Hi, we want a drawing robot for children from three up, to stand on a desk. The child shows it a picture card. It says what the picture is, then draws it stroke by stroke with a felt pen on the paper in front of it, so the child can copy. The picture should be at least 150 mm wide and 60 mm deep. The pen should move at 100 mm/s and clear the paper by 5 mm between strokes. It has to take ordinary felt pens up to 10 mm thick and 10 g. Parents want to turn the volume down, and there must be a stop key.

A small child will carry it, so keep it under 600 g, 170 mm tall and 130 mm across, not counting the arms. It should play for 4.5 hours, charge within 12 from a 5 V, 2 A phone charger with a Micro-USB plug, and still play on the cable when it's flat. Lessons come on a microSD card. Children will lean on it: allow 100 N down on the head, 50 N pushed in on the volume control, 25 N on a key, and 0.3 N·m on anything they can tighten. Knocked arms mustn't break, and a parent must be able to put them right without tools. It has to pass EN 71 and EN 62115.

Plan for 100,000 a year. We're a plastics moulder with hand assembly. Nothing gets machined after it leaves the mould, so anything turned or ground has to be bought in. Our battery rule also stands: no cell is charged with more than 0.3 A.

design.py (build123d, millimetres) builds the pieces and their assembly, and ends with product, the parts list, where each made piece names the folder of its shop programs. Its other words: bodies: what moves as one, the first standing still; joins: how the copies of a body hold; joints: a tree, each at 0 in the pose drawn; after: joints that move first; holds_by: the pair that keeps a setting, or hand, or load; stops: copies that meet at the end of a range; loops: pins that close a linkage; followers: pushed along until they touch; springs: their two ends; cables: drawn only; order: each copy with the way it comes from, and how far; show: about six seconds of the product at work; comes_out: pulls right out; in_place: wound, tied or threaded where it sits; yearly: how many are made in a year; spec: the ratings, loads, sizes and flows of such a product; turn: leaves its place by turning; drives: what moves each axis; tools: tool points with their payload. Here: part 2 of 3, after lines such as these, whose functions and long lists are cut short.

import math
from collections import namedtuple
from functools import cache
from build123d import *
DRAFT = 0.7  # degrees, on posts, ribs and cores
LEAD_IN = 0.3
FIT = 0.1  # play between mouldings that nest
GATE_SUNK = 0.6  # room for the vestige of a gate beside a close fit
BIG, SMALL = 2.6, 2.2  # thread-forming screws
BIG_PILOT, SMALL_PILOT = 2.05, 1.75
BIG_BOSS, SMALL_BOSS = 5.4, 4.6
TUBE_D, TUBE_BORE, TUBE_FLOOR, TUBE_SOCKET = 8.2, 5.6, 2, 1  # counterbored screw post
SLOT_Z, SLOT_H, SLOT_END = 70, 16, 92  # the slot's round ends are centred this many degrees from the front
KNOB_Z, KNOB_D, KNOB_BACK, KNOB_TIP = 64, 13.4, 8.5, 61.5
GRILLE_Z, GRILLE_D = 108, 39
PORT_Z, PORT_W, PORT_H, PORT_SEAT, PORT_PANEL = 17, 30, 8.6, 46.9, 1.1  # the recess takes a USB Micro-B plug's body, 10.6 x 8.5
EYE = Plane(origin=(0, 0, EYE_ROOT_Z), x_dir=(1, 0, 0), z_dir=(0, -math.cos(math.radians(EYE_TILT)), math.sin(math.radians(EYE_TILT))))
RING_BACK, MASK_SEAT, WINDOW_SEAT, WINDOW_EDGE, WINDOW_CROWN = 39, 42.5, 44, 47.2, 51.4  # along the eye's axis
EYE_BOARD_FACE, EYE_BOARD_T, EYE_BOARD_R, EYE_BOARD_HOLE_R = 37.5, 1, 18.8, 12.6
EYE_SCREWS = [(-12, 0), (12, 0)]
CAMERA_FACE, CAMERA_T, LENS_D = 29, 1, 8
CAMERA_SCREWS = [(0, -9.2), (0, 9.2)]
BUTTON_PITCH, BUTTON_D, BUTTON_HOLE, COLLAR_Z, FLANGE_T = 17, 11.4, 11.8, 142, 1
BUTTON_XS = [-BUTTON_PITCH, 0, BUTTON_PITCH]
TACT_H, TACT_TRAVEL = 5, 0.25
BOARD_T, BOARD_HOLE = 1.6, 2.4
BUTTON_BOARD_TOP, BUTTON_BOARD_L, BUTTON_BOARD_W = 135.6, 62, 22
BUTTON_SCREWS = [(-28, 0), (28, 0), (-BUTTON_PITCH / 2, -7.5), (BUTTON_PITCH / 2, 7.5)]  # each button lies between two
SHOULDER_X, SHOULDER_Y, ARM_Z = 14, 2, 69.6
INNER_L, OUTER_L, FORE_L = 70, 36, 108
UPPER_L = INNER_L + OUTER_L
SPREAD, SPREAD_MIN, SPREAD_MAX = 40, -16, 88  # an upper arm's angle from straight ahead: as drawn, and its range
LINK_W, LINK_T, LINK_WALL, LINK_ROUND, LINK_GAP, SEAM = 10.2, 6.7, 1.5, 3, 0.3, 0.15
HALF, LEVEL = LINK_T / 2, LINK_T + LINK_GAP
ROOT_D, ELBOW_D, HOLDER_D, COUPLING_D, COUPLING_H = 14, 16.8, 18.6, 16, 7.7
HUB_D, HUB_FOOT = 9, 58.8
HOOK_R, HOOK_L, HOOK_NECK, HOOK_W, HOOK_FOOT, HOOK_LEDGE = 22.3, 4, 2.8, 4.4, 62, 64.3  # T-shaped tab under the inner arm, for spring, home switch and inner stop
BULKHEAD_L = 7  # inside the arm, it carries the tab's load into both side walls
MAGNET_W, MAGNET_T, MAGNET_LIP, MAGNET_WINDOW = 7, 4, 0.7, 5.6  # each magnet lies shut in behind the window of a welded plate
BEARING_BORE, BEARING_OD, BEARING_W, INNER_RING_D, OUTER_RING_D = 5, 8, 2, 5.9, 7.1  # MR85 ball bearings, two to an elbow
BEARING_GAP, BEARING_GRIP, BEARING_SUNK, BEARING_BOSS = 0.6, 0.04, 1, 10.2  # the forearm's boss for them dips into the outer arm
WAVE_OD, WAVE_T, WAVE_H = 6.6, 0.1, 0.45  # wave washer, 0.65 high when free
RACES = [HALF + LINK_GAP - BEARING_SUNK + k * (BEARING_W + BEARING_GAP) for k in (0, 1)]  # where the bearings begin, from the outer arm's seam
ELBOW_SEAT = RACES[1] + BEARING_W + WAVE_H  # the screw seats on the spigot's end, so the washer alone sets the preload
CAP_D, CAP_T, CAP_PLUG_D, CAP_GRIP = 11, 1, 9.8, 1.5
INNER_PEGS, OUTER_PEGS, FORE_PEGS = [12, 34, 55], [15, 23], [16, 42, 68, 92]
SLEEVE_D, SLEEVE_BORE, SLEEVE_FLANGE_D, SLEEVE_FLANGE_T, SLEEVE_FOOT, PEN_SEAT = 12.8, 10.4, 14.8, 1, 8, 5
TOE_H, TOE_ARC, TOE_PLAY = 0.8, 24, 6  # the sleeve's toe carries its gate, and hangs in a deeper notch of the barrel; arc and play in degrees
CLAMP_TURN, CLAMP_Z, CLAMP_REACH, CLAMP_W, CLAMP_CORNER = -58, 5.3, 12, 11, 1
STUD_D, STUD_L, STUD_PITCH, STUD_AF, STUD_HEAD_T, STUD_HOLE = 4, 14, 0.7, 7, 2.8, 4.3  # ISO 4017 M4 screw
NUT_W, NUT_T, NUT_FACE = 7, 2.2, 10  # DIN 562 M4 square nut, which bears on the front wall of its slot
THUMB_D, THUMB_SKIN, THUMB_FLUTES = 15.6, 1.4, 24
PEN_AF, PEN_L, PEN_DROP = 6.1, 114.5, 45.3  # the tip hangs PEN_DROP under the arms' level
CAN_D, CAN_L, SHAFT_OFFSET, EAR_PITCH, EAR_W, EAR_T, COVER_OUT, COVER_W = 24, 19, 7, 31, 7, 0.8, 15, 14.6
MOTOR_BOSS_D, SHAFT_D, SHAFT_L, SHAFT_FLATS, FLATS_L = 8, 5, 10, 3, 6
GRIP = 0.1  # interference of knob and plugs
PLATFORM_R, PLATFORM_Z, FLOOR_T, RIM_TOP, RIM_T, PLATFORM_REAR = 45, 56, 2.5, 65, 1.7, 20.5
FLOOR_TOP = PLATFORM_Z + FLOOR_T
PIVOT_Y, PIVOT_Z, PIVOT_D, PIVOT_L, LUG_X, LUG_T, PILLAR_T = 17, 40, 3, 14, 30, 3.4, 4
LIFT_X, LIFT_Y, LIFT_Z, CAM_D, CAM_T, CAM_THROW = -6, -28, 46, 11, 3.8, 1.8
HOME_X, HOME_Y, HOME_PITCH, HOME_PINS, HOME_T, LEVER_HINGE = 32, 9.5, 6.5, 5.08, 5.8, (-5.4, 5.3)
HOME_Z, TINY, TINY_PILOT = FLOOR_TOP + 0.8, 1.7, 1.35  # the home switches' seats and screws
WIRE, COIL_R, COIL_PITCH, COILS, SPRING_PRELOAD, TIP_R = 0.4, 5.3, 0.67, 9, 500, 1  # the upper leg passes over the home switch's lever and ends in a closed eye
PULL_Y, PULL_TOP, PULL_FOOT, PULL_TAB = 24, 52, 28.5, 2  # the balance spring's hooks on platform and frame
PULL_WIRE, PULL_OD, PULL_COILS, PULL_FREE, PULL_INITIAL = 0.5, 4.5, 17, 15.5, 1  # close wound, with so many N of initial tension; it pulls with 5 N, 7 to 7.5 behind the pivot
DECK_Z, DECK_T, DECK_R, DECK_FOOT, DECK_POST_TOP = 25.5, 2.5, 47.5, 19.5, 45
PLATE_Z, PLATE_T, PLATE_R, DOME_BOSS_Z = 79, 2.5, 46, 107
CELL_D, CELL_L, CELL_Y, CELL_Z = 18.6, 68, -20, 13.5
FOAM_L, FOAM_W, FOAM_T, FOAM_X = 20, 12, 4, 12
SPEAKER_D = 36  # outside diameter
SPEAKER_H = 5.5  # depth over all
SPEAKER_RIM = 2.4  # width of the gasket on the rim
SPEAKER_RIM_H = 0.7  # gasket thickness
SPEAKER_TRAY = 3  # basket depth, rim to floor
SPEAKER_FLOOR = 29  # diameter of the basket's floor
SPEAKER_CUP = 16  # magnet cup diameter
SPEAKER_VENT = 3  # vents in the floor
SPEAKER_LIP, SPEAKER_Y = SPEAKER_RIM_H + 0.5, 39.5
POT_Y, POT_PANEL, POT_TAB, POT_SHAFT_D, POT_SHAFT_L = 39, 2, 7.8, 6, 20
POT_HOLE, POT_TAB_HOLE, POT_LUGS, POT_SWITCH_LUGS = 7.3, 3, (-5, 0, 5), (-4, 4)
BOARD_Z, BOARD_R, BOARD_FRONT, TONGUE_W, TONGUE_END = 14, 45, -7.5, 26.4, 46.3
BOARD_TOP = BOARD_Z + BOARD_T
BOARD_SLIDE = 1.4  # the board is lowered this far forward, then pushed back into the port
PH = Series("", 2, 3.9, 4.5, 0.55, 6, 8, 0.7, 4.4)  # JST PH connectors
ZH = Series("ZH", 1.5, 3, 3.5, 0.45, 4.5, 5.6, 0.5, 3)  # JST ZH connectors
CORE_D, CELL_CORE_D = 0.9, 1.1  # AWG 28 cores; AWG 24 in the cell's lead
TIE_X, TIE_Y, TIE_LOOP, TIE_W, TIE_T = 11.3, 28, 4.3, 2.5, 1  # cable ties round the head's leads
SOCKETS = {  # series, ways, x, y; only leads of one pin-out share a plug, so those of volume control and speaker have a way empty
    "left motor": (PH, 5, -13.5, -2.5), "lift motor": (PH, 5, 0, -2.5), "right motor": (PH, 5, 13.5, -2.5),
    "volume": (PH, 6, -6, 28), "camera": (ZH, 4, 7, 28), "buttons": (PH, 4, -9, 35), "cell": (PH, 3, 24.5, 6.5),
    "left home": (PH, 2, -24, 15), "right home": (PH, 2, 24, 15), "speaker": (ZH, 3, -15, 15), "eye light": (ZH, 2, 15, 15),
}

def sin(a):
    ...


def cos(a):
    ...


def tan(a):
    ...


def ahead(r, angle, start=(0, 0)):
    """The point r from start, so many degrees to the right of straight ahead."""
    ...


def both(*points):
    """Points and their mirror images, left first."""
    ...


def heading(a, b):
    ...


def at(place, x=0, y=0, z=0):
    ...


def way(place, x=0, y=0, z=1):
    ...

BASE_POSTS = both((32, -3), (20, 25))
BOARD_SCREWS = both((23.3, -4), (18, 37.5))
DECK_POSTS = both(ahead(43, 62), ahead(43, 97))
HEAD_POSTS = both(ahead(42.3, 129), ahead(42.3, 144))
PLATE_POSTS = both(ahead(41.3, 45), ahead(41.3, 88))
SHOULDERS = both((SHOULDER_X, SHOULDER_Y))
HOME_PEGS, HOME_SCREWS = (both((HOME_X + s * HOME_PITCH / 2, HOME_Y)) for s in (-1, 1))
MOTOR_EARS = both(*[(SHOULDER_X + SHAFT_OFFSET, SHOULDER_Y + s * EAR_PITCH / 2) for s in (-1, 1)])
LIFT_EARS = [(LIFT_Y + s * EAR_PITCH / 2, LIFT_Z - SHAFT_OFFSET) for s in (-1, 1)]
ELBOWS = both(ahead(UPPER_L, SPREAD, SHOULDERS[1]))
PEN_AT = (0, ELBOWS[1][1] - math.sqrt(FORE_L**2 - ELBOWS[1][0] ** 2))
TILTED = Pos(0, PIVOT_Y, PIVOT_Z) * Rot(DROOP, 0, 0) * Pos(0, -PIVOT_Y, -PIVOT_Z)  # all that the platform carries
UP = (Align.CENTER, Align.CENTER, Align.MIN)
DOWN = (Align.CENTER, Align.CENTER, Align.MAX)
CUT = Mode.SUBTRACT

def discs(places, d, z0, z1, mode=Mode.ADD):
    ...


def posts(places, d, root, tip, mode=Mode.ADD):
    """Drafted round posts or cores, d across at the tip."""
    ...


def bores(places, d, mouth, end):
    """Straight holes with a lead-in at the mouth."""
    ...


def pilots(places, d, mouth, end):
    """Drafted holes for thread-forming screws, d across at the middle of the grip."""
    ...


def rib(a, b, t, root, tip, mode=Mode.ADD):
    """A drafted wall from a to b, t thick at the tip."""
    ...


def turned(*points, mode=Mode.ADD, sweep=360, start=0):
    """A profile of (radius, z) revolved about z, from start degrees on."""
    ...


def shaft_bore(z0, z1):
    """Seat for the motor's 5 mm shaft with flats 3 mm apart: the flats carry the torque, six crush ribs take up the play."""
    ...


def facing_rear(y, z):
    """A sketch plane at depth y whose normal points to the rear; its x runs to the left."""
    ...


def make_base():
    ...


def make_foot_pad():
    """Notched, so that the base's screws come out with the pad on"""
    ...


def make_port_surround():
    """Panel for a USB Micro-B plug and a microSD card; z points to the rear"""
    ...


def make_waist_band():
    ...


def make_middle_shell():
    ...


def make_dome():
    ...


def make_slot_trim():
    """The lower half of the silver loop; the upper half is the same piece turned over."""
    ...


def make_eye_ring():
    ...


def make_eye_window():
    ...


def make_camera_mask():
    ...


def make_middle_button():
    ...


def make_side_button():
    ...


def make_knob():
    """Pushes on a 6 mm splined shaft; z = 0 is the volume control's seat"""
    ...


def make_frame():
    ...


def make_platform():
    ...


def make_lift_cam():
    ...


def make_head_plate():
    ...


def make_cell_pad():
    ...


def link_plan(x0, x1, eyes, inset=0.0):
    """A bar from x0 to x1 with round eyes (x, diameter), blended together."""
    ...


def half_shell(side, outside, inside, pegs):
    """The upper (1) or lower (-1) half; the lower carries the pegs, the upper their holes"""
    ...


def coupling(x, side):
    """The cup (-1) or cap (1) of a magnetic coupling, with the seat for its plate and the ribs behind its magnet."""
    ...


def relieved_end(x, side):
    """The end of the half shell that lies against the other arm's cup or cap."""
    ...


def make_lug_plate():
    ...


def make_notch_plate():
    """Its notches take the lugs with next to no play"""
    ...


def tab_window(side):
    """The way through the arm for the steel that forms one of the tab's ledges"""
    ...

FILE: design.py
def make_inner_arm_bottom():
    foot, end, ledge = HUB_FOOT - ARM_Z, PLATFORM_Z + SHAFT_L - ARM_Z, HOOK_LEDGE - ARM_Z
    root = ((0, ROOT_D),)
    near, far = HOOK_R - HOOK_L / 2, HOOK_R + HOOK_L / 2
    with BuildPart() as arm:
        half_shell(-1, link_plan(0, INNER_L - 4.5, root), link_plan(0, INNER_L - COUPLING_D / 2 - 0.3, root, LINK_WALL), INNER_PEGS)
        coupling(INNER_L, -1)
        posts([(0, 0)], HUB_D, 1 - HALF, foot)
        posts([(0, 0)], 2 * COIL_R + 1, 1 - HALF, FLOOR_TOP + COILS * COIL_PITCH + WIRE + 0.3 - ARM_Z)  # keeps the spring down
        rib((near, 0), (far, 0), HOOK_NECK, 1 - HALF, ledge)  # the spring's leg lies against the neck, on the foot's ledge
        rib((near + 0.03, 0), (far - 0.03, 0), HOOK_W, ledge, HOOK_FOOT - ARM_Z)
        rib((HOOK_R - BULKHEAD_L / 2, 0), (HOOK_R + BULKHEAD_L / 2, 0), LINK_W - 2 * LINK_WALL + 2 * FIT, 1 - HALF, 0)  # bulkhead
        add([tab_window(s) for s in (-1, 1)], mode=CUT)
        posts([(0, 0)], SHAFT_D + FIT, foot, end - FLATS_L + FIT, CUT)
        bores([(0, 0)], SHAFT_D + FIT, foot, foot + LEAD_IN)
        shaft_bore(foot, end)
    return arm.part


END_WALL = COUPLING_D / 2 + LINK_WALL + 0.5  # from a coupling's axis to the hollow of the half shell that ends against it


def make_inner_arm_top():
    root = ((0, ROOT_D),)
    with BuildPart() as arm:
        half_shell(1, link_plan(0, INNER_L - 4.5, root), link_plan(0, INNER_L - END_WALL, root, LINK_WALL), INNER_PEGS)
        relieved_end(INNER_L, 1)
    return arm.part


def outer_arm(side, spigot):
    elbow = [(OUTER_L, 0)]
    eye = ((OUTER_L, ELBOW_D),)
    with BuildPart() as arm:
        half_shell(side, link_plan(4.5, OUTER_L, eye), link_plan(COUPLING_D / 2 + 0.3 if side > 0 else END_WALL, OUTER_L, eye, LINK_WALL), OUTER_PEGS)
        if side > 0:
            coupling(0, 1)
        else:
            relieved_end(0, -1)
        if spigot:  # the elbow's spigot, with a shoulder for the inner rings, stands in a well
            end, well = side * ELBOW_SEAT, RACES[0] - LINK_GAP
            discs(elbow, BEARING_BOSS + 2.4, side * (well - LINK_WALL), side * well)
            discs(elbow, BEARING_BOSS + 4 * FIT, side * well, side * HALF, CUT)
            discs(elbow, INNER_RING_D, side * well, side * RACES[0])
            discs(elbow, BEARING_BORE, 0, end)
            chamfer(arm.edges().filter_by(GeomType.CIRCLE).filter_by_position(Axis.Z, end - 0.01, end + 0.01).filter_by(lambda e: abs(e.radius - BEARING_BORE / 2) < 0.01), LEAD_IN)
            pilots(elbow, SMALL_PILOT, end, 0)
    return arm.part


def make_left_outer_arm_top():
    return outer_arm(1, False)


def make_left_outer_arm_bottom():
    return outer_arm(-1, True)


def make_right_outer_arm_top():
    return outer_arm(1, True)


def make_right_outer_arm_bottom():
    return outer_arm(-1, False)


def forearm_shell(side, bearings):
    """A forearm's half, with the seats of the elbow's bearings or the opening for its cap."""
    elbow = [(0, 0)]
    half_shell(side, link_plan(0, FORE_L, ((0, ELBOW_D), (FORE_L, HOLDER_D))), forearm_room(), FORE_PEGS)
    if bearings:  # a rib lies between the outer rings
        outer, inner = (side * (LEVEL - z) for z in (RACES[0], RACES[1] + BEARING_W))
        discs(elbow, BEARING_BOSS, outer, inner)
        discs(elbow, OUTER_RING_D, outer, inner, CUT)
        bores(elbow, BEARING_OD - BEARING_GRIP, outer, outer - side * BEARING_W)
        bores(elbow, BEARING_OD - BEARING_GRIP, inner, inner + side * BEARING_W)
    else:
        discs(elbow, CAP_PLUG_D + 2.4, side * 0.5, side * (HALF - 1))
        discs(elbow, CAP_D + 2 * FIT, side * HALF, side * (HALF - CAP_T), CUT)
        discs(elbow, CAP_PLUG_D, side * HALF, 0, CUT)


def forearm_room():
    return link_plan(0, FORE_L - HOLDER_D / 2 - 0.3, ((0, ELBOW_D),), LINK_WALL)


def make_right_forearm_top():
    pen = [(FORE_L, 0)]
    with BuildPart() as arm:
        forearm_shell(1, False)
        discs(pen, SLEEVE_FLANGE_D + 4 * FIT, HALF, HALF - SLEEVE_FLANGE_T - FIT, CUT)
        discs(pen, SLEEVE_D + 2 * FIT, 0, HALF, CUT)
    return arm.part


def make_right_forearm_bottom():
    pen = [(FORE_L, 0)]
    with BuildPart() as arm:
        forearm_shell(-1, True)
        posts(pen, HOLDER_D - 0.15, -2 * SEAM, -HALF)
        bores(pen, SLEEVE_D + FIT, -HALF, 0)
    return arm.part


CLAMP = Plane((FORE_L, 0, CLAMP_Z), (0, 0, 1), (cos(CLAMP_TURN), sin(CLAMP_TURN), 0))  # on the left forearm: z along the thumbscrew
BARREL_TOP = 2 * LEVEL - HALF - FIT
SLEEVE_FOOT_D = SLEEVE_D - 0.16


def toe(bore, d, height, arc):
    """A piece of ring under the sleeve's foot, on its +y side"""
    with BuildPart() as sector:
        turned((bore / 2, SLEEVE_FOOT), (bore / 2, SLEEVE_FOOT - height), (d / 2, SLEEVE_FOOT - height), (d / 2, SLEEVE_FOOT), sweep=arc, start=90 - arc / 2)
    return sector.part


def make_left_forearm_top():
    """The pen's barrel takes pens to 10 mm; its full wall bears the thumbscrew's force."""
    pen = [(FORE_L, 0)]
    holder = Location((FORE_L, 0), CLAMP_TURN)
    with BuildPart() as arm:
        forearm_shell(1, True)
        posts(pen, HOLDER_D - 0.3, 2 * SEAM, BARREL_TOP)
        for z in (2 * SEAM, BARREL_TOP):  # the nut's boss
            with BuildSketch(Plane.XY.offset(z)):
                with Locations(holder * Pos(CLAMP_REACH / 2, 0)):
                    RectangleRounded(CLAMP_REACH - 2 * z * tan(DRAFT), CLAMP_W - 2 * z * tan(DRAFT), CLAMP_CORNER)
        loft()
        with BuildPart(mode=CUT):
            posts(pen, SLEEVE_BORE, BARREL_TOP, 0)
            with Locations(holder * Pos(-PEN_SEAT - 2, 0)):  # the flat that the pen is clamped against
                Box(4, 8, BARREL_TOP, align=UP, mode=CUT)
        bores(pen, SLEEVE_FOOT_D + FIT, BARREL_TOP, SLEEVE_FOOT)
        add(holder * toe(SLEEVE_BORE - 1, SLEEVE_FOOT_D + FIT, TOE_H + GATE_SUNK, TOE_ARC + TOE_PLAY), mode=CUT)
        rib(*[at(CLAMP.location, 0, s * (NUT_W + FIT) / 2, NUT_FACE - NUT_T / 2)[:2] for s in (-1, 1)], NUT_T + 0.02, BARREL_TOP, CLAMP_Z - NUT_W / 2, CUT)
        with Locations(CLAMP):
            Cylinder(STUD_HOLE / 2, CLAMP_REACH + 1, align=UP, mode=CUT)
    return arm.part


def make_left_forearm_bottom():
    with BuildPart() as arm:
        forearm_shell(-1, False)
        bores([(FORE_L, 0)], SLEEVE_BORE, 0, -HALF)
    return arm.part


def make_elbow_cap():
    with BuildPart() as cap:
        plug, end = CAP_PLUG_D / 2 - 0.03, -CAP_T - CAP_GRIP
        turned((0, 0), (CAP_D / 2 - 0.2, 0), (CAP_D / 2, -0.2), (CAP_D / 2, -CAP_T), (plug, -CAP_T), (plug, end + LEAD_IN), (plug - 0.2, end), (plug - 1.1, end),
               (plug - 1.15, -CAP_T - 0.2), (0, -CAP_T - 0.2))
    return cap.part


def make_pen_sleeve():
    """The journal of the upper forearm's ring, cemented in the barrel"""
    top = 2 * LEVEL + HALF
    with BuildPart() as sleeve:
        turned((0, SLEEVE_FOOT), (SLEEVE_FOOT_D / 2, SLEEVE_FOOT), (SLEEVE_D / 2, top - SLEEVE_FLANGE_T), (SLEEVE_FLANGE_D / 2, top - SLEEVE_FLANGE_T),
               (SLEEVE_FLANGE_D / 2, top - 0.2), (SLEEVE_FLANGE_D / 2 - 0.2, top), (0, top))
        posts([(0, 0)], SLEEVE_BORE + FIT, top, SLEEVE_FOOT, CUT)
        add(toe(SLEEVE_BORE + FIT, SLEEVE_FOOT_D, TOE_H, TOE_ARC))
    return sleeve.part


def make_thumbscrew_head():
    """Moulded over the screw; z = 0 is the underside of the screw's head."""
    back, front = -THUMB_SKIN, STUD_HEAD_T + THUMB_SKIN
    with BuildPart() as knob:
        discs([(0, 0)], THUMB_D, back, front)
        fillet(knob.edges().filter_by(GeomType.CIRCLE), 2.4)
        with Locations((0, 0, back)):
            with PolarLocations(THUMB_D / 2 + 0.15, THUMB_FLUTES, start_angle=5):
                Cylinder(0.6, (front - back) / 2, align=UP, mode=CUT)
        turned((4.7, back), (5.9, back), (5.85, back + 2.8), (4.8, back + 2.8), mode=CUT)
        add(make_thumbscrew_stud(), mode=CUT)
    return knob.part


# ================================================================ springs
def leg_angle(at, clear):
    """Heading of a leg that leaves the coil on its left and passes the point at, clear away on its right."""
    return heading((0, 0), at) - math.degrees(math.asin((COIL_R + clear) / math.hypot(*at)))


# Right-hand side, about the shoulder: the upper leg bears on the arm's tab, the lower on the motor's rear screw boss.
ARM_LEG = leg_angle(ahead(HOOK_NECK / 2, SPREAD - 90, ahead(HOOK_R - HOOK_L / 2, SPREAD)), WIRE / 2 + 0.02)
ARM_LEG_L, TIP_TURN = 23.5, 290
REAR_BOSS = (SHAFT_OFFSET, EAR_PITCH / 2)
FOOT_LEG = heading((0, 0), REAR_BOSS) + math.degrees(math.asin((COIL_R + BIG_BOSS / 2 + WIRE / 2) / math.hypot(*REAR_BOSS)))
FOOT_LEG_L = 17.5
WOUND = 360 * COILS + (FOOT_LEG - 90 - ARM_LEG - 90)


def spring_points(hand):
    """Tip and root of the lower leg, root and tip of the upper; hand is 1 on the right side, -1 on the left."""
    rise = WOUND / 360 * COIL_PITCH
    low = Vector(COIL_R * cos(FOOT_LEG - 90), COIL_R * sin(FOOT_LEG - 90), 0)
    high = Vector(COIL_R * cos(ARM_LEG + 90), COIL_R * sin(ARM_LEG + 90), rise)
    points = [low + Vector(cos(FOOT_LEG), sin(FOOT_LEG), 0) * FOOT_LEG_L, low, high, high + Vector(cos(ARM_LEG), sin(ARM_LEG), 0) * ARM_LEG_L]
    return [Vector(hand * p.X, p.Y, p.Z) for p in points]


def torsion_spring(hand):
    tip, low, high, end = spring_points(hand)
    with BuildPart() as spring:
        r = WIRE / 2
        with BuildSketch(Plane.XZ):
            with Locations(*[(COIL_R, k * high.Z / COILS) for k in range(COILS + 1)]):
                Circle(r)
            with Locations((COIL_R, high.Z / 2)):
                Rectangle(r / 2, high.Z)
        revolve(axis=Axis.Z)
        for a, b in ((low, tip), (high, end)):
            with BuildSketch(Plane(a, z_dir=b - a)):
                Circle(r * 0.98)
            extrude(amount=(b - a).length)
        along = (end - high).normalized()
        with BuildSketch(Plane(end, z_dir=along)):
            Circle(r * 0.98)
        revolve(axis=Axis(end + along.cross(Vector(0, 0, hand)) * TIP_R, (0, 0, -hand)), revolution_arc=TIP_TURN)
    return spring.part


def make_left_spring():
    return torsion_spring(-1)


def make_right_spring():
    return torsion_spring(1)


PULL_ENDS = [Vector(0, PULL_Y, PULL_FOOT), (TILTED * Pos(0, PULL_Y, PULL_TOP)).position]
PULL_L = round((PULL_ENDS[1] - PULL_ENDS[0]).length, 2)


def make_balance_spring():
    """Pulls the platform's tail down."""
    with BuildPart() as spring:
        Cylinder(PULL_OD / 2, PULL_L, align=UP)
        Cylinder(PULL_OD / 2 - PULL_WIRE, PULL_L, align=UP, mode=CUT)
    return spring.part


# ================================================================ bare boards
def socket_pins(series, ways, x=0, y=0):
    return [(x + (k - (ways - 1) / 2) * series.pitch, y) for k in range(ways)]


def control_board_outline():
    with BuildSketch() as outline:
        Circle(BOARD_R)
        with Locations((0, TONGUE_END - 5)):
            Rectangle(TONGUE_W, 10)
        with Locations((0, BOARD_FRONT - 30)):
            Rectangle(100, 60, mode=CUT)
        with Locations(*both((BASE_POSTS[1][0] + 10, BASE_POSTS[1][1] - 10))):
            Rectangle(30.4, 31.4, mode=CUT)
        fillet([v for v in outline.vertices() if abs(v.Y) > 0.01], 1)
        with Locations(*[(x, y + BOARD_SLIDE / 2) for x, y in BASE_POSTS[2:]]):
            SlotCenterToCenter(BOARD_SLIDE, TUBE_D + 1.2, rotation=90, mode=CUT)
    return outline.sketch


def eye_board_outline():
    with BuildSketch() as outline:
        Circle(EYE_BOARD_R)
        with BuildSketch(mode=CUT) as opening:
            Circle(EYE_BOARD_HOLE_R)
            Rectangle(17, 30, mode=Mode.INTERSECT)
            fillet(opening.vertices(), 1.5)
    return outline.sketch


def button_board_outline():
    with BuildSketch() as outline:
        RectangleRounded(BUTTON_BOARD_L, BUTTON_BOARD_W, 2)
    return outline.sketch


def board(outline, t, screws, pins=()):
    with BuildPart() as plate:
        extrude(outline, t)
        discs(screws, BOARD_HOLE, 0, t, CUT)
        if pins:
            discs(pins, 0.75, 0, t, CUT)
    return plate.part


def make_control_board():
    return board(control_board_outline(), BOARD_T, BOARD_SCREWS, [p for socket in SOCKETS.values() for p in socket_pins(*socket)])


def make_eye_board():
    return board(eye_board_outline(), EYE_BOARD_T, EYE_SCREWS)


def make_button_board():
    return board(button_board_outline(), BOARD_T, BUTTON_SCREWS)


# ================================================================ bought parts
def make_stepper_motor():
    """z = 0 is the ears' face; the shaft turns about z, the can lies toward -y."""
    can = [(0, -SHAFT_OFFSET)]
    with BuildPart() as motor:
        discs(can, CAN_D, -CAN_L, 0)
        fillet(motor.edges().group_by(Axis.Z)[0], 0.8)
        with BuildSketch():
            with Locations(*can):
                SlotOverall(EAR_PITCH + EAR_W, EAR_W)
                with GridLocations(EAR_PITCH, 0, 2, 1):
                    Circle(1.5, mode=CUT)
        extrude(amount=-EAR_T)
        discs([(0, 0)], MOTOR_BOSS_D, 0, 1.5)
        discs([(0, 0)], SHAFT_D + FIT, -6, 2, CUT)
    return motor.part


def make_stepper_cover():
    with BuildPart() as cover:
        with Locations((0, -SHAFT_OFFSET - COVER_OUT / 2, 1 - CAN_L)):
            Box(COVER_W, COVER_OUT, CAN_L - 2.5, align=UP)
        fillet(cover.edges().filter_by(Axis.Z), 1)
        discs([(0, -SHAFT_OFFSET)], CAN_D, -CAN_L, 0, CUT)
    return cover.part


def make_stepper_shaft():
    with BuildPart() as shaft:
        discs([(0, 0)], SHAFT_D, -5.5, SHAFT_L)
        chamfer(shaft.edges().sort_by(Axis.Z)[-1], LEAD_IN)
        with Locations(*[(0, s * (SHAFT_FLATS + SHAFT_D) / 2, SHAFT_L) for s in (-1, 1)]):
            Box(SHAFT_D + 1, SHAFT_D, FLATS_L, align=DOWN, mode=CUT)
    return shaft.part


def make_home_switch():
    """Lies on z = 0, the origin between its holes, the lever toward +y."""
    with BuildPart() as case:
        with Locations((0, 1.75, 0)):
            Box(12.8, 6.5, HOME_T, align=UP)
        chamfer(case.edges().filter_by(Axis.Z), 0.4)
        discs(both((HOME_PITCH / 2, 0)), 2, 0, HOME_T, CUT)
        with Locations((-1.5, 3.6, HOME_T / 2)):
            Box(2.5, 2.8, 1.7, mode=CUT)
        with Locations((*LEVER_HINGE, HOME_T / 2)):
            Cylinder(0.65, 3.4, mode=CUT)
        with Locations(*[(x, -3.25, HOME_T / 2) for x in (-HOME_PINS, 0, HOME_PINS)]):
            Box(0.5, 3.5, 1.2)
    return case.part


def make_home_lever():
    with BuildPart() as lever:
        with Locations(Location((*LEVER_HINGE, HOME_T / 2), (0, 0, 12.5))):
            Cylinder(0.6, 3.2)
            with Locations((5.4, 0, 0)):
                Box(10.8, 0.3, 3.2)
        with Locations(Location((-1.5, 5.05, HOME_T / 2), (90, 0, 0))):
            Cylinder(0.8, 2.1)
    return lever.part


def make_tactile_switch():
    with BuildPart() as body:
        Box(6, 6, 3.5, align=UP)
        with GridLocations(7.5, 4.5, 2, 2):
            Box(1.5, 0.7, 0.3, align=UP)
        discs([(0, 0)], 3.7, 2.2, 3.5, CUT)
    return body.part


def make_tactile_plunger():
    with BuildPart() as plunger:
        discs([(0, 0)], 3.5, 2.7, TACT_H)
        chamfer(plunger.edges().sort_by(Axis.Z)[-1], 0.15)
    return plunger.part


def make_volume_control():
    """Seats on z = 0, the shaft toward +z, the lugs toward -y."""
    with BuildPart() as body:
        discs([(0, 0)], 16.5, -14.5, 0)
        fillet(body.edges().sort_by(Axis.Z)[0], 0.8)
        with Locations((0, -6.25, -2.6)):
            Box(14, 12.5, 1.4)
        with Locations(*[(x, -8.75, -3.55) for x in POT_LUGS]):
            Box(2.2, 17.5, 0.5)
        with Locations(*[(x, 0, -17) for x in POT_SWITCH_LUGS]):
            Box(2.2, 0.5, 5)
        discs([(0, 0)], 7, 0, 7)
        with Locations((POT_TAB, 0, 0.5)):
            Box(0.9, 2.4, 2)
        discs([(0, 0)], POT_SHAFT_D + 0.12, -1.5, 7, CUT)
    return body.part


def make_volume_shaft():
    with BuildPart() as shaft:
        discs([(0, 0)], POT_SHAFT_D, -1.4, POT_SHAFT_L)
        chamfer(shaft.edges().sort_by(Axis.Z)[-1], 0.5)
        with Locations((0, 0, POT_SHAFT_L - 3.5)):
            Box(1, 10, 7, mode=CUT)
            with PolarLocations(POT_SHAFT_D / 2, 18, start_angle=10):
                Box(0.5, 0.4, 7, mode=CUT)
    return shaft.part


def make_volume_nut():
    with BuildPart() as nut:
        with BuildSketch():
            RegularPolygon(5, 6, major_radius=False)
            Circle(3.5, mode=CUT)
        extrude(amount=2)
    return nut.part


def make_clamp_nut():
    with BuildPart() as nut:
        Box(NUT_W, NUT_W, NUT_T, align=DOWN)
        discs([(0, 0)], STUD_D, -NUT_T, 0, CUT)
    return nut.part


def make_bearing_inner_ring():
    with BuildPart() as ring:
        discs([(0, 0)], INNER_RING_D, 0, BEARING_W)
        discs([(0, 0)], BEARING_BORE, 0, BEARING_W, CUT)
    return ring.part


def make_bearing_outer_ring():
    """With the balls in their cage."""
    with BuildPart() as ring:
        discs([(0, 0)], BEARING_OD, 0, BEARING_W)
        discs([(0, 0)], OUTER_RING_D, 0, BEARING_W, CUT)
        discs([(0, 0)], OUTER_RING_D, 0.4, BEARING_W - 0.4)
        discs([(0, 0)], INNER_RING_D + 0.04, 0, BEARING_W, CUT)
    return ring.part


def make_wave_washer():
    """Three waves, at the working height."""
    wave = (WAVE_H - WAVE_T) / 2
    rims = [Edge.make_spline([(d / 2 * cos(a), d / 2 * sin(a), wave + wave * cos(3 * a)) for a in range(0, 360, 10)], periodic=True) for d in (BEARING_BORE + FIT, WAVE_OD)]
    with BuildPart() as washer:
        extrude(Face.make_surface_from_curves(*rims), amount=WAVE_T, dir=(0, 0, 1))
    return washer.part


@cache
def make_thumbscrew_stud():
    with BuildPart() as stud:
        with BuildSketch():
            RegularPolygon(STUD_AF / 2, 6, major_radius=False)
        extrude(amount=STUD_HEAD_T)
        discs([(0, 0)], STUD_D, -STUD_L, 0)
        chamfer(stud.edges().sort_by(Axis.Z)[0], 0.45)
    return stud.part


def tapping_screw(d, length, head=None):
    """head: radius and height, if it isn't a pan head."""
    r, h = head or (0.945 * d, 0.83 * d)
    with BuildPart() as screw:
        turned((0, -length), (0.1 * d, -length), (d / 2, 0.8 * d - length), (d / 2, 0), (r, 0), (r, 0.58 * h), (0.67 * r, h), (0, h))
        with Locations((0, 0, h)):
            for turn in (0, 90):
                Box(d, 0.22 * d, 0.9 * h, rotation=(0, 0, turn), mode=CUT)
    return screw.part


def make_long_screw():
    return tapping_screw(BIG, 8)


def make_board_screw():
    return tapping_screw(SMALL, 6.5)


def make_eye_screw():
    return tapping_screw(SMALL, 5.5)


def make_switch_screw():
    return tapping_screw(TINY, 10)


def make_elbow_screw():
    return tapping_screw(SMALL, 6.5, (3.4, 1.2))


def make_pivot_pin():
    with BuildPart() as pin:
        Cylinder(PIVOT_D / 2, PIVOT_L, align=UP)
        chamfer(pin.edges().filter_by(GeomType.CIRCLE), LEAD_IN)
    return pin.part


def make_magnet():
    with BuildPart() as magnet:
        Box(MAGNET_W, MAGNET_W, MAGNET_T, align=UP)
        chamfer(magnet.edges().filter_by(Axis.Z), 0.2)
    return magnet.part


def make_cell():
    with BuildPart() as cell:
        Cylinder(CELL_D / 2, CELL_L)
        fillet(cell.edges().filter_by(GeomType.CIRCLE), 1)
    return cell.part

def make_speaker_basket():
    a, b, g = SPEAKER_D / 2 - SPEAKER_RIM - 0.8, SPEAKER_FLOOR / 2, -SPEAKER_RIM_H
    with BuildPart() as basket:
        with BuildSketch(Plane.XZ):  # 0.5 mm sheet, pressed to a tray with a flat rim
            with BuildLine():
                Polyline((0, -SPEAKER_TRAY), (b, -SPEAKER_TRAY), (a, g), (SPEAKER_D / 2, g), (SPEAKER_D / 2, g - 0.5), (a + 0.5, g - 0.5), (b + 0.4, -SPEAKER_TRAY - 0.5), (0, -SPEAKER_TRAY - 0.5), close=True)
            make_face()
        revolve(axis=Axis.Z)
        with PolarLocations((SPEAKER_CUP + SPEAKER_FLOOR) / 4, 6):
            Cylinder(SPEAKER_VENT / 2, 100, mode=Mode.SUBTRACT)
        with Locations((0, 0, -SPEAKER_H)):
            Cylinder(SPEAKER_CUP / 2, SPEAKER_H - SPEAKER_TRAY, align=(Align.CENTER, Align.CENTER, Align.MIN))  # the magnet in its cup
        fillet(basket.edges().group_by(Axis.Z)[0], 0.5)
    return basket.part


def make_speaker_cone():
    a, g, c = SPEAKER_D / 2 - SPEAKER_RIM, -SPEAKER_RIM_H, SPEAKER_CUP * 0.36
    roll, low = 0.07 * SPEAKER_D, -SPEAKER_TRAY + 0.6
    with BuildPart() as cone:
        with BuildSketch(Plane.XZ):  # rim, roll, cone and dome: one curve drawn twice, 0.25 mm apart
            with BuildLine():
                for up in (0, 0.25):
                    Line((a - 0.02, g + up), (a - 0.8, g + up))
                    ThreePointArc((a - 0.8, g + up), (a - 0.8 - roll / 2, g + up + 0.1 * roll), (a - 0.8 - roll, g + up))
                    Line((a - 0.8 - roll, g + up), (c, low + up))
                    ThreePointArc((c, low + up), (c / 2, low + up + 0.19 * c), (0, low + up + 0.25 * c))
                Line((a - 0.02, g), (a - 0.02, g + 0.25))
                Line((0, low + 0.25 * c), (0, low + 0.25 * c + 0.25))
            make_face()
        revolve(axis=Axis.Z)
    return cone.part


def make_speaker_gasket():
    with BuildPart() as gasket:
        Cylinder(SPEAKER_D / 2, SPEAKER_RIM_H, align=(Align.CENTER, Align.CENTER, Align.MAX))
        Cylinder(SPEAKER_D / 2 - SPEAKER_RIM, SPEAKER_RIM_H, align=(Align.CENTER, Align.CENTER, Align.MAX), mode=Mode.SUBTRACT)
    return gasket.part


def make_speaker_terminals():
    wide = (SPEAKER_FLOOR - SPEAKER_CUP) / 2 - 0.6
    with BuildPart() as terminals:
        with Locations((0, -(SPEAKER_FLOOR + SPEAKER_CUP) / 4, -SPEAKER_TRAY - 0.5)):
            Box(SPEAKER_CUP * 0.38, wide, 0.6, align=(Align.CENTER, Align.CENTER, Align.MAX))
        with Locations((-SPEAKER_CUP * 0.1, -(SPEAKER_FLOOR + SPEAKER_CUP) / 4, -SPEAKER_TRAY - 1.1), (SPEAKER_CUP * 0.1, -(SPEAKER_FLOOR + SPEAKER_CUP) / 4, -SPEAKER_TRAY - 1.1)):
            Cylinder(min(wide, SPEAKER_CUP * 0.2) * 0.4, 0.2, align=(Align.CENTER, Align.CENTER, Align.MAX))  # solder
    return terminals.part


def make_camera():
    with BuildPart() as camera:
        with BuildSketch():
            RectangleRounded(16, 24, 2)
            with Locations(*CAMERA_SCREWS):
                Circle(BOARD_HOLE / 2, mode=CUT)
        extrude(amount=-CAMERA_T)
        Box(11, 11, 6, align=UP)
        front = WINDOW_SEAT - CAMERA_FACE - 0.8
        turned((0, 6), (LENS_D / 2, 6), (LENS_D / 2, front - 0.3), (LENS_D / 2 - 0.3, front), (2.8, front), (1.4, front - 0.8), (0, front - 0.4))
        with Locations((0, 0, -CAMERA_T)):  # its lead's connector
            Box(8, 4, 3, align=DOWN)
    return camera.part


def make_pen():
    """z = 0 is the tip."""
    cone, plug = 15.8, PEN_L - 6.5
    with BuildPart() as pen:
        with BuildSketch(Plane.XY.offset(cone)) as barrel:
            RegularPolygon(PEN_AF / 2, 6, major_radius=False, rotation=30)
            fillet(barrel.vertices(), 0.8)
        extrude(amount=plug - cone)
        turned((0, 0), (0.45, 0.15), (0.85, 0.9), (0.95, 3), (1.35, 3), (2.6, cone - 3), (2.7, cone), (0, cone))
        turned((0, plug), (3, plug), (3, PEN_L - 0.4), (2.6, PEN_L), (0, PEN_L))
    return pen.part


def make_cable_tie():
    """Drawn tight round a post and the leads beside it, the tail cut off."""
    with BuildPart() as tie:
        with BuildSketch():
            RectangleRounded(TIE_LOOP + 2 * TIE_T, TIE_LOOP + 2 * TIE_T, TIE_T)
            Rectangle(TIE_LOOP, TIE_LOOP, mode=CUT)
        extrude(amount=TIE_W)
        with Locations((TIE_LOOP / 2 + 1.9, 0)):
            Box(3.5, 4, 4.5, align=UP)
    return tie.part


def socket(ways, series=PH):
    length = (ways - 1) * series.pitch + series.ends
    with BuildPart() as header:
        with Locations((0, -series.offset, 0)):
            Box(length, series.width, series.height, align=UP)
            with Locations((0, 0, 1.5)):
                Box(length - 1, series.width - 1, series.height, align=UP, mode=CUT)
            with Locations((0, series.width / 2 - 0.25, 2.5)):  # keyway
                Box(length - series.key, 1, series.height, align=UP, mode=CUT)
        discs(socket_pins(series, ways), series.pin, -3.2, 0)
    return header.part


def plug(ways, series=PH):
    length = (ways - 1) * series.pitch + series.ends
    with BuildPart() as housing:
        with Locations((0, -series.offset, 1.5)):
            Box(length - 1 + GRIP, series.width - 1 + GRIP, series.height - 1.5, align=UP)
            with Locations((0, series.width / 2 - 0.3, 1.2)):
                Box(length - series.key - 0.2, 0.5, series.height - 2.7, align=UP)
        with Locations((0, -series.offset, series.height)):
            Box(length, series.width, series.mated - series.height, align=UP)
    return housing.part


def make_socket_2():
    return socket(2)


def make_socket_3():
    return socket(3)


def make_socket_4():
    return socket(4)


def make_socket_5():
    return socket(5)


def make_socket_6():
    return socket(6)


def make_socket_zh2():
    return socket(2, ZH)


def make_socket_zh3():
    return socket(3, ZH)


def make_socket_zh4():
    return socket(4, ZH)


def make_plug_2():
    return plug(2)


def make_plug_3():
    return plug(3)


def make_plug_4():
    return plug(4)


def make_plug_5():
    return plug(5)


def make_plug_6():
    return plug(6)


def make_plug_zh2():
    return plug(2, ZH)


def make_plug_zh3():
    return plug(3, ZH)


def make_plug_zh4():
    return plug(4, ZH)


# ================================================================ places
OVER = Rot(180, 0, 0)
SIDES = (0, 1)  # left, right
INNER = [TILTED * Pos(*SHOULDERS[k], ARM_Z) * Rot(0, 0, heading(SHOULDERS[k], ELBOWS[k])) for k in SIDES]
OUTER = [place * Pos(INNER_L, 0, 0) for place in INNER]
FORE = [TILTED * Pos(*ELBOWS[k], ARM_Z + (2 * k - 1) * LEVEL) * Rot(0, 0, heading(ELBOWS[k], PEN_AT)) for k in SIDES]
SPIGOTS = [OUTER[k] * Rot(180 - 180 * k, 0, 0) * Pos(OUTER_L, 0, 0) for k in SIDES]  # z points to the forearm
HOLDER = FORE[0] * Pos(FORE_L, 0, 0) * Rot(0, 0, CLAMP_TURN)
THUMB = FORE[0] * CLAMP.location * Pos(0, 0, PEN_AF - PEN_SEAT + STUD_L)
PEN = HOLDER * Pos(PEN_AF / 2 - PEN_SEAT, 0, LEVEL - PEN_DROP)
MOTORS = [TILTED * Pos(*SHOULDERS[k], PLATFORM_Z) * Rot(0, 0, 180 * k - 90) for k in SIDES] + [Plane((LIFT_X, LIFT_Y, LIFT_Z), (0, 1, 0), (1, 0, 0)).location]
SHAFTS = [place * Pos(0, 0, PLATFORM_Z - ARM_Z) for place in INNER] + [MOTORS[2] * Rot(0, 0, -90)]
HOMES = [TILTED * Pos(-HOME_X, HOME_Y, HOME_Z) * Rot(0, 0, 180), TILTED * Pos(HOME_X, HOME_Y, HOME_Z + HOME_T) * OVER]
SPRINGS = [TILTED * Pos(*SHOULDERS[k], FLOOR_TOP + WIRE / 2) for k in SIDES]
VOLUME = facing_rear(POT_Y, KNOB_Z).location
SPEAKER = facing_rear(SPEAKER_Y, GRILLE_Z).location


def from_below(places, z):
    return [Pos(x, y, z) * OVER for x, y in places]


def on_board(ways, series=PH):
    return [Pos(x, y, BOARD_TOP) for kind, n, x, y in SOCKETS.values() if (kind, n) == (series, ways)]


if __name__ == "__main__":
    trim, side_button, cap, magnet, pin = make_slot_trim(), make_side_button(), make_elbow_cap(), make_magnet(), make_pivot_pin()
    inner_bottom, inner_top = make_inner_arm_bottom(), make_inner_arm_top()
    motor, cover, shaft, switch, lever = make_stepper_motor(), make_stepper_cover(), make_stepper_shaft(), make_home_switch(), make_home_lever()
    tactile, plunger, tie, switch_screw = make_tactile_switch(), make_tactile_plunger(), make_cable_tie(), make_switch_screw()
    long_screw, board_screw, eye_screw, elbow_screw = make_long_screw(), make_board_screw(), make_eye_screw(), make_elbow_screw()
    sockets = {2: make_socket_2(), 3: make_socket_3(), 4: make_socket_4(), 5: make_socket_5(), 6: make_socket_6()}
    plugs = {2: make_plug_2(), 3: make_plug_3(), 4: make_plug_4(), 5: make_plug_5(), 6: make_plug_6()}
    lug_plate, notch_plate = make_lug_plate(), make_notch_plate()
    inner_ring, outer_ring, wave_washer = make_bearing_inner_ring(), make_bearing_outer_ring(), make_wave_washer()
    eye = EYE.location
    assembly = Compound(children=[
        Location() * make_base(),  # Base-1
        Location() * make_foot_pad(),  # Foot pad-1
        facing_rear(PORT_SEAT, PORT_Z).location * make_port_surround(),  # Port surround-1
        Location() * make_waist_band(),  # Waist band-1
        Location() * make_middle_shell(),  # Middle shell-1
        Location() * make_dome(),  # Dome-1
        *[Location((0, 0, SLOT_Z), (0, turn, 0)) * trim for turn in (0, 180)],  # Slot trim
        eye * make_eye_ring(),  # Eye ring-1
        eye * make_eye_window(),  # Eye window-1
        eye * make_camera_mask(),  # Camera mask-1
        eye * Pos(0, 0, EYE_BOARD_FACE - EYE_BOARD_T) * make_eye_board(),  # Eye board-1
        eye * Pos(0, 0, CAMERA_FACE) * make_camera(),  # Camera-1
        Location((0, 0, COLLAR_Z)) * make_middle_button(),  # Middle button-1
        *[Location((s * BUTTON_PITCH, 0, COLLAR_Z), (0, 0, 90 - 90 * s)) * side_button for s in (-1, 1)],  # Side button
        Location((0, 0, BUTTON_BOARD_TOP - BOARD_T)) * make_button_board(),  # Button board-1
        *[Location((x, 0, BUTTON_BOARD_TOP)) * tactile for x in BUTTON_XS],  # Tactile switch
        *[Location((x, 0, BUTTON_BOARD_TOP)) * plunger for x in BUTTON_XS],  # Tactile plunger
        Location() * make_head_plate(),  # Head plate-1
        *[Location((s * TIE_X, TIE_Y, PLATE_Z + PLATE_T), (0, 0, 90 - 90 * s)) * tie for s in (-1, 1)],  # Cable tie
        SPEAKER * make_speaker_basket(),  # Speaker basket-1
        SPEAKER * make_speaker_cone(),  # Speaker cone-1
        SPEAKER * make_speaker_gasket(),  # Speaker gasket-1
        SPEAKER * make_speaker_terminals(),  # Speaker terminals-1
        VOLUME * make_volume_control(),  # Volume control-1
        VOLUME * make_volume_shaft(),  # Volume shaft-1
        VOLUME * Pos(0, 0, POT_PANEL + 0.06) * make_volume_nut(),  # Volume nut-1
        VOLUME * make_knob(),  # Knob-1
        Location((0, 0, BOARD_Z)) * make_control_board(),  # Control board-1
        *[place * sockets[2] for place in on_board(2)],  # Socket 2
        *[place * sockets[3] for place in on_board(3)],  # Socket 3
        *[place * sockets[4] for place in on_board(4)],  # Socket 4
        *[place * sockets[5] for place in on_board(5)],  # Socket 5
        *[place * sockets[6] for place in on_board(6)],  # Socket 6
        on_board(2, ZH)[0] * make_socket_zh2(),  # Socket ZH2-1
        on_board(3, ZH)[0] * make_socket_zh3(),  # Socket ZH3-1
        on_board(4, ZH)[0] * make_socket_zh4(),  # Socket ZH4-1
        *[place * plugs[2] for place in on_board(2)],  # Plug 2
        *[place * plugs[3] for place in on_board(3)],  # Plug 3
        *[place * plugs[4] for place in on_board(4)],  # Plug 4
        *[place * plugs[5] for place in on_board(5)],  # Plug 5
        *[place * plugs[6] for place in on_board(6)],  # Plug 6
        on_board(2, ZH)[0] * make_plug_zh2(),  # Plug ZH2-1
        on_board(3, ZH)[0] * make_plug_zh3(),  # Plug ZH3-1
        on_board(4, ZH)[0] * make_plug_zh4(),  # Plug ZH4-1
        Location((0, CELL_Y, CELL_Z), (0, 90, 0)) * make_cell(),  # Cell-1
        Location((FOAM_X, CELL_Y, DECK_Z - FOAM_T)) * make_cell_pad(),  # Cell pad-1
        Location() * make_frame(),  # Frame-1
        TILTED * make_platform(),  # Platform-1
        *[Location((s * (LUG_X + FIT), PIVOT_Y, PIVOT_Z), (0, 90 * s, 0)) * pin for s in (-1, 1)],  # Pivot pin
        *[place * motor for place in MOTORS],  # Stepper motor
        *[place * cover for place in MOTORS],  # Stepper cover
        *[place * shaft for place in SHAFTS],  # Stepper shaft
        SHAFTS[2] * Pos(0, 0, SHAFT_L - FLATS_L) * make_lift_cam(),  # Lift cam-1
        *[place * switch for place in HOMES],  # Home switch
        *[place * lever for place in HOMES],  # Home lever
        SPRINGS[0] * make_left_spring(),  # Left spring-1
        SPRINGS[1] * make_right_spring(),  # Right spring-1
        Plane(PULL_ENDS[0], (1, 0, 0), PULL_ENDS[1] - PULL_ENDS[0]).location * make_balance_spring(),  # Balance spring-1
        *[place * inner_bottom for place in INNER],  # Inner arm bottom
        *[place * inner_top for place in INNER],  # Inner arm top
        *[place * Pos(0, 0, z) * magnet for z in (-MAGNET_LIP - MAGNET_T, MAGNET_LIP) for place in OUTER],  # Magnet
        *[place * lug_plate for place in OUTER],  # Lug plate
        *[place * notch_plate for place in OUTER],  # Notch plate
        OUTER[0] * make_left_outer_arm_top(),  # Left outer arm top-1
        OUTER[0] * make_left_outer_arm_bottom(),  # Left outer arm bottom-1
        OUTER[1] * make_right_outer_arm_top(),  # Right outer arm top-1
        OUTER[1] * make_right_outer_arm_bottom(),  # Right outer arm bottom-1
        FORE[0] * make_left_forearm_top(),  # Left forearm top-1
        FORE[0] * make_left_forearm_bottom(),  # Left forearm bottom-1
        FORE[1] * make_right_forearm_top(),  # Right forearm top-1
        FORE[1] * make_right_forearm_bottom(),  # Right forearm bottom-1
        *[place * Pos(0, 0, z) * inner_ring for z in RACES for place in SPIGOTS],  # Bearing inner ring
        *[place * Pos(0, 0, z) * outer_ring for z in RACES for place in SPIGOTS],  # Bearing outer ring
        *[place * Pos(0, 0, ELBOW_SEAT - WAVE_H) * wave_washer for place in SPIGOTS],  # Wave washer
        *[place * Pos(0, 0, ELBOW_SEAT) * elbow_screw for place in SPIGOTS],  # Elbow screw
        *[FORE[k] * Rot(180 - 180 * k, 0, 0) * Pos(0, 0, HALF) * cap for k in SIDES],  # Elbow cap
        HOLDER * make_pen_sleeve(),  # Pen sleeve-1
        FORE[0] * CLAMP.location * Pos(0, 0, NUT_FACE) * make_clamp_nut(),  # Clamp nut-1
        THUMB * make_thumbscrew_stud(),  # Thumbscrew stud-1
        THUMB * make_thumbscrew_head(),  # Thumbscrew head-1
        PEN * make_pen(),  # Pen-1
        *[place * long_screw for place in from_below(BASE_POSTS, DECK_FOOT - TUBE_FLOOR)],  # Long screw
        *[place * long_screw for place in from_below(DECK_POSTS, DECK_POST_TOP - TUBE_FLOOR)],  # Long screw
        *[place * long_screw for place in from_below(HEAD_POSTS + PLATE_POSTS, DOME_BOSS_Z - TUBE_FLOOR)],  # Long screw
        *[TILTED * place * long_screw for place in from_below(MOTOR_EARS, PLATFORM_Z - EAR_T)],  # Long screw
        *[Location((LIFT_X - EAR_T, y, z), (0, -90, 0)) * long_screw for y, z in LIFT_EARS],  # Long screw
        *[Location((x, y, BOARD_TOP)) * board_screw for x, y in BOARD_SCREWS],  # Board screw
        *[place * board_screw for place in from_below(BUTTON_SCREWS, BUTTON_BOARD_TOP - BOARD_T)],  # Board screw
        *[eye * place * board_screw for place in from_below(CAMERA_SCREWS, CAMERA_FACE - CAMERA_T)],  # Board screw
        *[eye * place * eye_screw for place in from_below(EYE_SCREWS, EYE_BOARD_FACE - EYE_BOARD_T)],  # Eye screw
        *[TILTED * Pos(x, y, HOME_Z + HOME_T) * switch_screw for x, y in HOME_SCREWS],  # Switch screw
    ])


# ================================================================ the product
TEAL = "#2ed3c0 plastic"
STEPPER = "geared stepper motor 24BYJ48, 5 V, 1:32, can 24 mm, shaft 5 mm"
LOUDSPEAKER = "small loudspeaker 36 x 5.5, 8 ohm, 0.5 W"
MICROSWITCH = "lever limit switch 12.8 x 6.5 x 5.8, 1 A, short hinged lever, solder pins"
TACTILE = "tactile switch 6 x 6 x 5, surface mount, 3.5 N"
BEARING = "miniature ball bearing MR85, 5 x 8 x 2, lightly oiled"
POTENTIOMETER = "rotary potentiometer 16 mm, 10k linear, splined shaft 20, M7, switch"
LINK_HALVES = ["Inner arm"] + [f"{side} {link}" for link in ("outer arm", "forearm") for side in ("Left", "Right")]


def made(name, material="ABS", finish=TEAL):
    return {name: {"folder": name.lower().replace(" ", "_"), "material": material, "finish": finish}}


def bought(name, what, material, finish, grams, **more):
    return {name: {"bought": what, "material": material, "finish": finish, "grams": grams, **more}}


def copies(name, *numbers):
    return [f"{name}-{n}" for n in numbers]


def put(names, direction, travel):
    return {"put": [names] if isinstance(names, str) else names, "from": direction, "travel": travel}


def riding(x, y, z):
    """A point of a lead that moves with the platform."""
    return "platform", at(TILTED, x, y, z)


def slack(side, centre, r, start, quarters, top, bottom, entry=4):
    """A lead's spare length, lying in loose turns, which it enters from a little higher; side is 1 on the right, -1 on the left."""
    steps = round(1.5 * abs(quarters))
    turns = [start + 90 * quarters * k / steps for k in range(steps + 1)]
    heights = [top + entry] + [top + (bottom - top) * k / (steps - 1) for k in range(steps)]
    return [(side * (centre[0] + r * cos(a)), centre[1] + r * sin(a), z) for a, z in zip(turns, heights)]


def tied(side, row):
    """A lead's way through the cable tie and the head plate, in the rear (1) or front (-1) row."""
    return [(side * (TIE_X + 0.95), TIE_Y + row, PLATE_Z + z) for z in (11, 4, -3)]


def lead(colours, terminals, first, *points, to, first_pin=0, d=CORE_D):
    """The cores of a lead: from their terminals, leaving along first, as one bundle through points, and to their pins of the plug."""
    colours = colours.split()
    series, count, _, _ = SOCKETS[to]
    pins = [(x, y - series.offset, BOARD_TOP + series.mated) for x, y in socket_pins(*SOCKETS[to])[first_pin:first_pin + len(colours)]]
    placed = lambda p: (p[0], Vector(*p[1])) if p[0] == "platform" else ("body", Vector(*p))
    middle = lambda group: sum((placed(p)[1] for p in group), Vector()) / len(group)
    spine = [(placed(terminals[0])[0], middle(terminals)), *map(placed, points), ("body", middle(pins))]
    spots = [p for _, p in spine]
    ways = [Vector(*first).normalized(), *(((b - a).normalized() + (c - b).normalized()).normalized() for a, b, c in zip(spots, spots[1:], spots[2:])), Vector(0, 0, -1)]
    sides = [Vector(1, 0, 0)]
    for along in ways[-2::-1]:
        sides.insert(0, (sides[0] - along * sides[0].dot(along)).normalized())
    cores = []
    lay = d / 2 / sin(180 / count)
    for k, colour in enumerate(colours):
        pin = first_pin + k
        turn = 180 - (-1) ** pin * 360 * ((pin + 1) // 2) / count
        path = [p + (side * cos(turn) + along.cross(side) * sin(turn)) * lay for p, along, side in zip(spots, ways, sides)]
        path[0], path[-1] = placed(terminals[k])[1] if len(terminals) > 1 else path[0], Vector(*pins[k])
        cores.append({"d": d, "finish": colour + " plastic",
                      "through": [[body, [round(v, 2) for v in p], [round(v, 3) for v in along]] for (body, _), p, along in zip(spine, path, ways)]})
    return cores


def pen_to(x, y):
    """The shoulders' values that bring the pen to x, y."""
    values = {}
    for side, s, (sx, sy) in zip(("left", "right"), (-1, 1), SHOULDERS):
        reach = math.hypot(x - sx, y - sy)
        bend = math.acos((UPPER_L**2 + reach**2 - FORE_L**2) / (2 * UPPER_L * reach))
        values[side + " shoulder"] = round(math.degrees(s * math.atan2(x - sx, sy - y) + bend) - SPREAD, 1)
    return values


def link_group(name, k, *more):
    return [{"put": [f"{name} bottom-{k}"]}, put(f"{name} top-{k}", NORMAL, 15), *more]


def bearings(k, *sides):
    return [put([f"Bearing {ring} ring-{n}" for ring in ("inner", "outer")], side, 8) for n, side in zip((k, k + 2), sides)]


NORMAL, UNDER = way(TILTED), way(TILTED, z=-1)
ABOVE, BELOW = [0, 0, 1], [0, 0, -1]
GAZE, BEHIND_EYE = way(EYE.location), way(EYE.location, z=-1)
SWING = [SPREAD_MIN - SPREAD, SPREAD_MAX - SPREAD]
PEN_DOWN = round(PEN_DROP - ARM_Z, 1)
BUTTONS = {"left button": "Side button-1", "middle button": "Middle button-1", "right button": "Side button-2"}
WAYS = {PH: (2, 3, 4, 5, 6), ZH: (2, 3, 4)}
ALL_SOCKETS = [f"{series.tag}{ways}-{k + 1}" for series in WAYS for ways in WAYS[series] for k in range(len(on_board(ways, series)))]
MOTOR_CORES = "blue pink yellow orange red"
PEN_SPEED, TRIANGLE = 100, [(75, -125), (0, -185), (-75, -125), (75, -125)]  # mm a second; the figure that it draws
HOMING = SPREAD_MAX - 1 - SPREAD  # the swing after which a home switch has tripped
VOLUME_SLACK = [*slack(1, (0, 37.5), 5.4, -45, 10.5, 37.2, 30.2, 2), (-6.3, 31, 29.6)]

product = {
    "name": "Children's drawing robot",
    "yearly": 100000,
    "pieces": {
        **made("Base"), **made("Waist band"), **made("Middle shell"), **made("Dome"), **made("Knob"), **made("Middle button"), **made("Side button"),
        **made("Slot trim", finish="silver paint"), **made("Port surround", finish="#157a70 plastic"), **made("Foot pad", "rubber", "dark grey rubber"),
        **made("Eye ring", "PC", "white plastic"), **made("Eye window", "PC", "clear"), **made("Camera mask", finish="black plastic"),
        **made("Head plate"), **made("Frame"), **made("Platform"), **made("Lift cam", "acetal (POM)", "white plastic"), **made("Cell pad", "foam", "black foam"),
        **{name: entry for link in LINK_HALVES for half in ("top", "bottom") for name, entry in made(f"{link} {half}").items()},
        **made("Lug plate"), **made("Notch plate"), **made("Elbow cap"), **made("Pen sleeve"), **made("Thumbscrew head"),
        **made("Left spring", "stainless spring steel 301", "stainless steel"), **made("Right spring", "stainless spring steel 301", "stainless steel"),
        **made("Balance spring", "stainless steel 304", "stainless steel"),
        **made("Control board", "FR4", "green"), **made("Eye board", "FR4", "white"), **made("Button board", "FR4", "green"),
        **bought("Stepper motor", STEPPER, "zinc steel", "zinc steel", 30), **bought("Stepper cover", STEPPER, "abs", "blue plastic", 1),
        **bought("Stepper shaft", STEPPER, "brass", "brass", 2),
        **bought("Home switch", MICROSWITCH, "pbt", "black plastic", 0.5), **bought("Home lever", MICROSWITCH, "stainless steel 301", "stainless steel", 0.1),
        **bought("Tactile switch", TACTILE, "pa6", "black plastic", 0.25), **bought("Tactile plunger", TACTILE, "pom", "grey plastic", 0.034),
        **bought("Volume control", POTENTIOMETER, "zinc steel", "zinc steel", 9, threads=[{"male": True, "d": 7, "pitch": 0.75, "from": [0, 0, 1], "to": [0, 0, 7]}]),
        **bought("Volume shaft", POTENTIOMETER, "aluminium", "aluminium", 1.6),
        **bought("Volume nut", "thin panel nut M7x0.75, hexagon 10, 2 thick, brass", "brass", "nickel", 0.8,
                 threads=[{"male": False, "d": 7, "pitch": 0.75, "from": [0, 0, 0], "to": [0, 0, 2]}]),
        **bought("Cell", "lithium-ion cell 18650, 3.7 V 2600 mAh, sleeved with protection board, NTC thermistor and leads", "steel", "blue plastic", 48),
        **bought("Speaker basket", LOUDSPEAKER, "zinc steel", "zinc steel", 8.5), **bought("Speaker cone", LOUDSPEAKER, "paper or polyester film", "black", 0.26, flexible=True),
        **bought("Speaker gasket", LOUDSPEAKER, "grey board", "grey", 0.15), **bought("Speaker terminals", LOUDSPEAKER, "epoxy board with solder pads", "green", 0.057),
        **bought("Camera", "QR code camera module 16 x 24, 3.3 V 0.3 W, serial output", "FR4", "black plastic", 4),
        **bought("Magnet", "neodymium block magnet 7 x 7 x 4, N35, nickel plated", "neodymium", "nickel", 1.47),
        **bought("Bearing inner ring", BEARING, "steel", "bright steel", 0.1), **bought("Bearing outer ring", BEARING, "steel", "bright steel", 0.2),
        **bought("Wave washer", "wave spring washer 5.1 x 6.6 x 0.1, 0.65 high, 6 N at 0.45", "spring steel", "bright steel", 0.01, flexible=True),
        **bought("Clamp nut", "square nut DIN 562 M4, 7 x 7 x 2.2", "zinc steel", "zinc steel", 0.65,
                 threads=[{"male": False, "d": STUD_D, "pitch": STUD_PITCH, "from": [0, 0, 0], "to": [0, 0, -NUT_T]}]),
        **bought("Pen", "felt-tip pen, hexagonal barrel", "PP", "black plastic", 4),
        **bought("Elbow screw", "wafer-head thread-forming screw 2.2 x 6.5, head 6.8 x 1.2, cross recess", "zinc steel", "zinc steel", 0.4,
                 threads=[{"male": True, "d": SMALL, "pitch": -1, "from": [0, 0, 0], "to": [0, 0, -6.5]}]),
        **{name: entry for n in WAYS[PH] for name, entry in bought(f"Socket {n}", f"JST PH board header B{n}B-PH-K, 2 A", "PA66", "white plastic", 0.05 * n + 0.05).items()},
        **{name: entry for n in WAYS[PH] for name, entry in bought(f"Plug {n}", f"JST PH keyed plug PHR-{n} with crimp contacts, 2 A", "PA66", "white plastic", 0.06 * n).items()},
        **{name: entry for n in WAYS[ZH] for name, entry in bought(f"Socket ZH{n}", f"JST ZH board header B{n}B-ZR-3.4, 1 A", "PA66", "white plastic", 0.025 * n + 0.03).items()},
        **{name: entry for n in WAYS[ZH] for name, entry in bought(f"Plug ZH{n}", f"JST ZH keyed plug ZHR-{n} with crimp contacts, 1 A", "PA66", "white plastic", 0.03 * n).items()},
        "Long screw": {"bought": "TAPPING 2.6x8"}, "Board screw": {"bought": "TAPPING 2.2x6.5"}, "Eye screw": {"bought": "TAPPING 2.2x5.5"},
        "Switch screw": {"bought": "TAPPING 1.7x10"}, "Pivot pin": {"bought": "ISO2338 3x14"}, "Thumbscrew stud": {"bought": "ISO4017 M4x14"},
        **bought("Cable tie", "nylon tie strap 2.5 wide with ratchet head", "PA66", "white plastic", 0.1),
    },
    "bodies": {
        # The linkage lifts off at its magnets. While it is on, inner and outer arm move as one, and count as one body
        "body": ["Base-1"],
        "cam": ["Stepper shaft-3", "Lift cam-1"],
        "platform": ["Platform-1", *copies("Stepper motor", 1, 2), *copies("Stepper cover", 1, 2), *copies("Long screw", 17, 18, 19, 20), *copies("Home switch", 1, 2),
                     *copies("Switch screw", 1, 2), "Left spring-1", "Right spring-1"],
        **{f"{side.lower()} arm": [f"Inner arm bottom-{k}", f"Inner arm top-{k}", f"Stepper shaft-{k}", *copies("Magnet", k, k + 2), f"{side} outer arm top-1",
                                   f"{side} outer arm bottom-1", f"Lug plate-{k}", f"Notch plate-{k}", *copies("Bearing inner ring", k, k + 2), f"Wave washer-{k}", f"Elbow screw-{k}"]
           for k, side in ((1, "Left"), (2, "Right"))},
        "left forearm": ["Left forearm top-1", "Left forearm bottom-1", "Elbow cap-1", *copies("Bearing outer ring", 1, 3), "Pen sleeve-1", "Clamp nut-1"],
        "right forearm": ["Right forearm top-1", "Right forearm bottom-1", "Elbow cap-2", *copies("Bearing outer ring", 2, 4)],
        "thumbscrew": ["Thumbscrew stud-1", "Thumbscrew head-1"],
        "pen": ["Pen-1"],
        "knob": ["Volume shaft-1", "Knob-1"],
        "left lever": ["Home lever-1"], "right lever": ["Home lever-2"],
        **{name: [f"Tactile plunger-{k + 1}", copy] for k, (name, copy) in enumerate(BUTTONS.items())},
    },
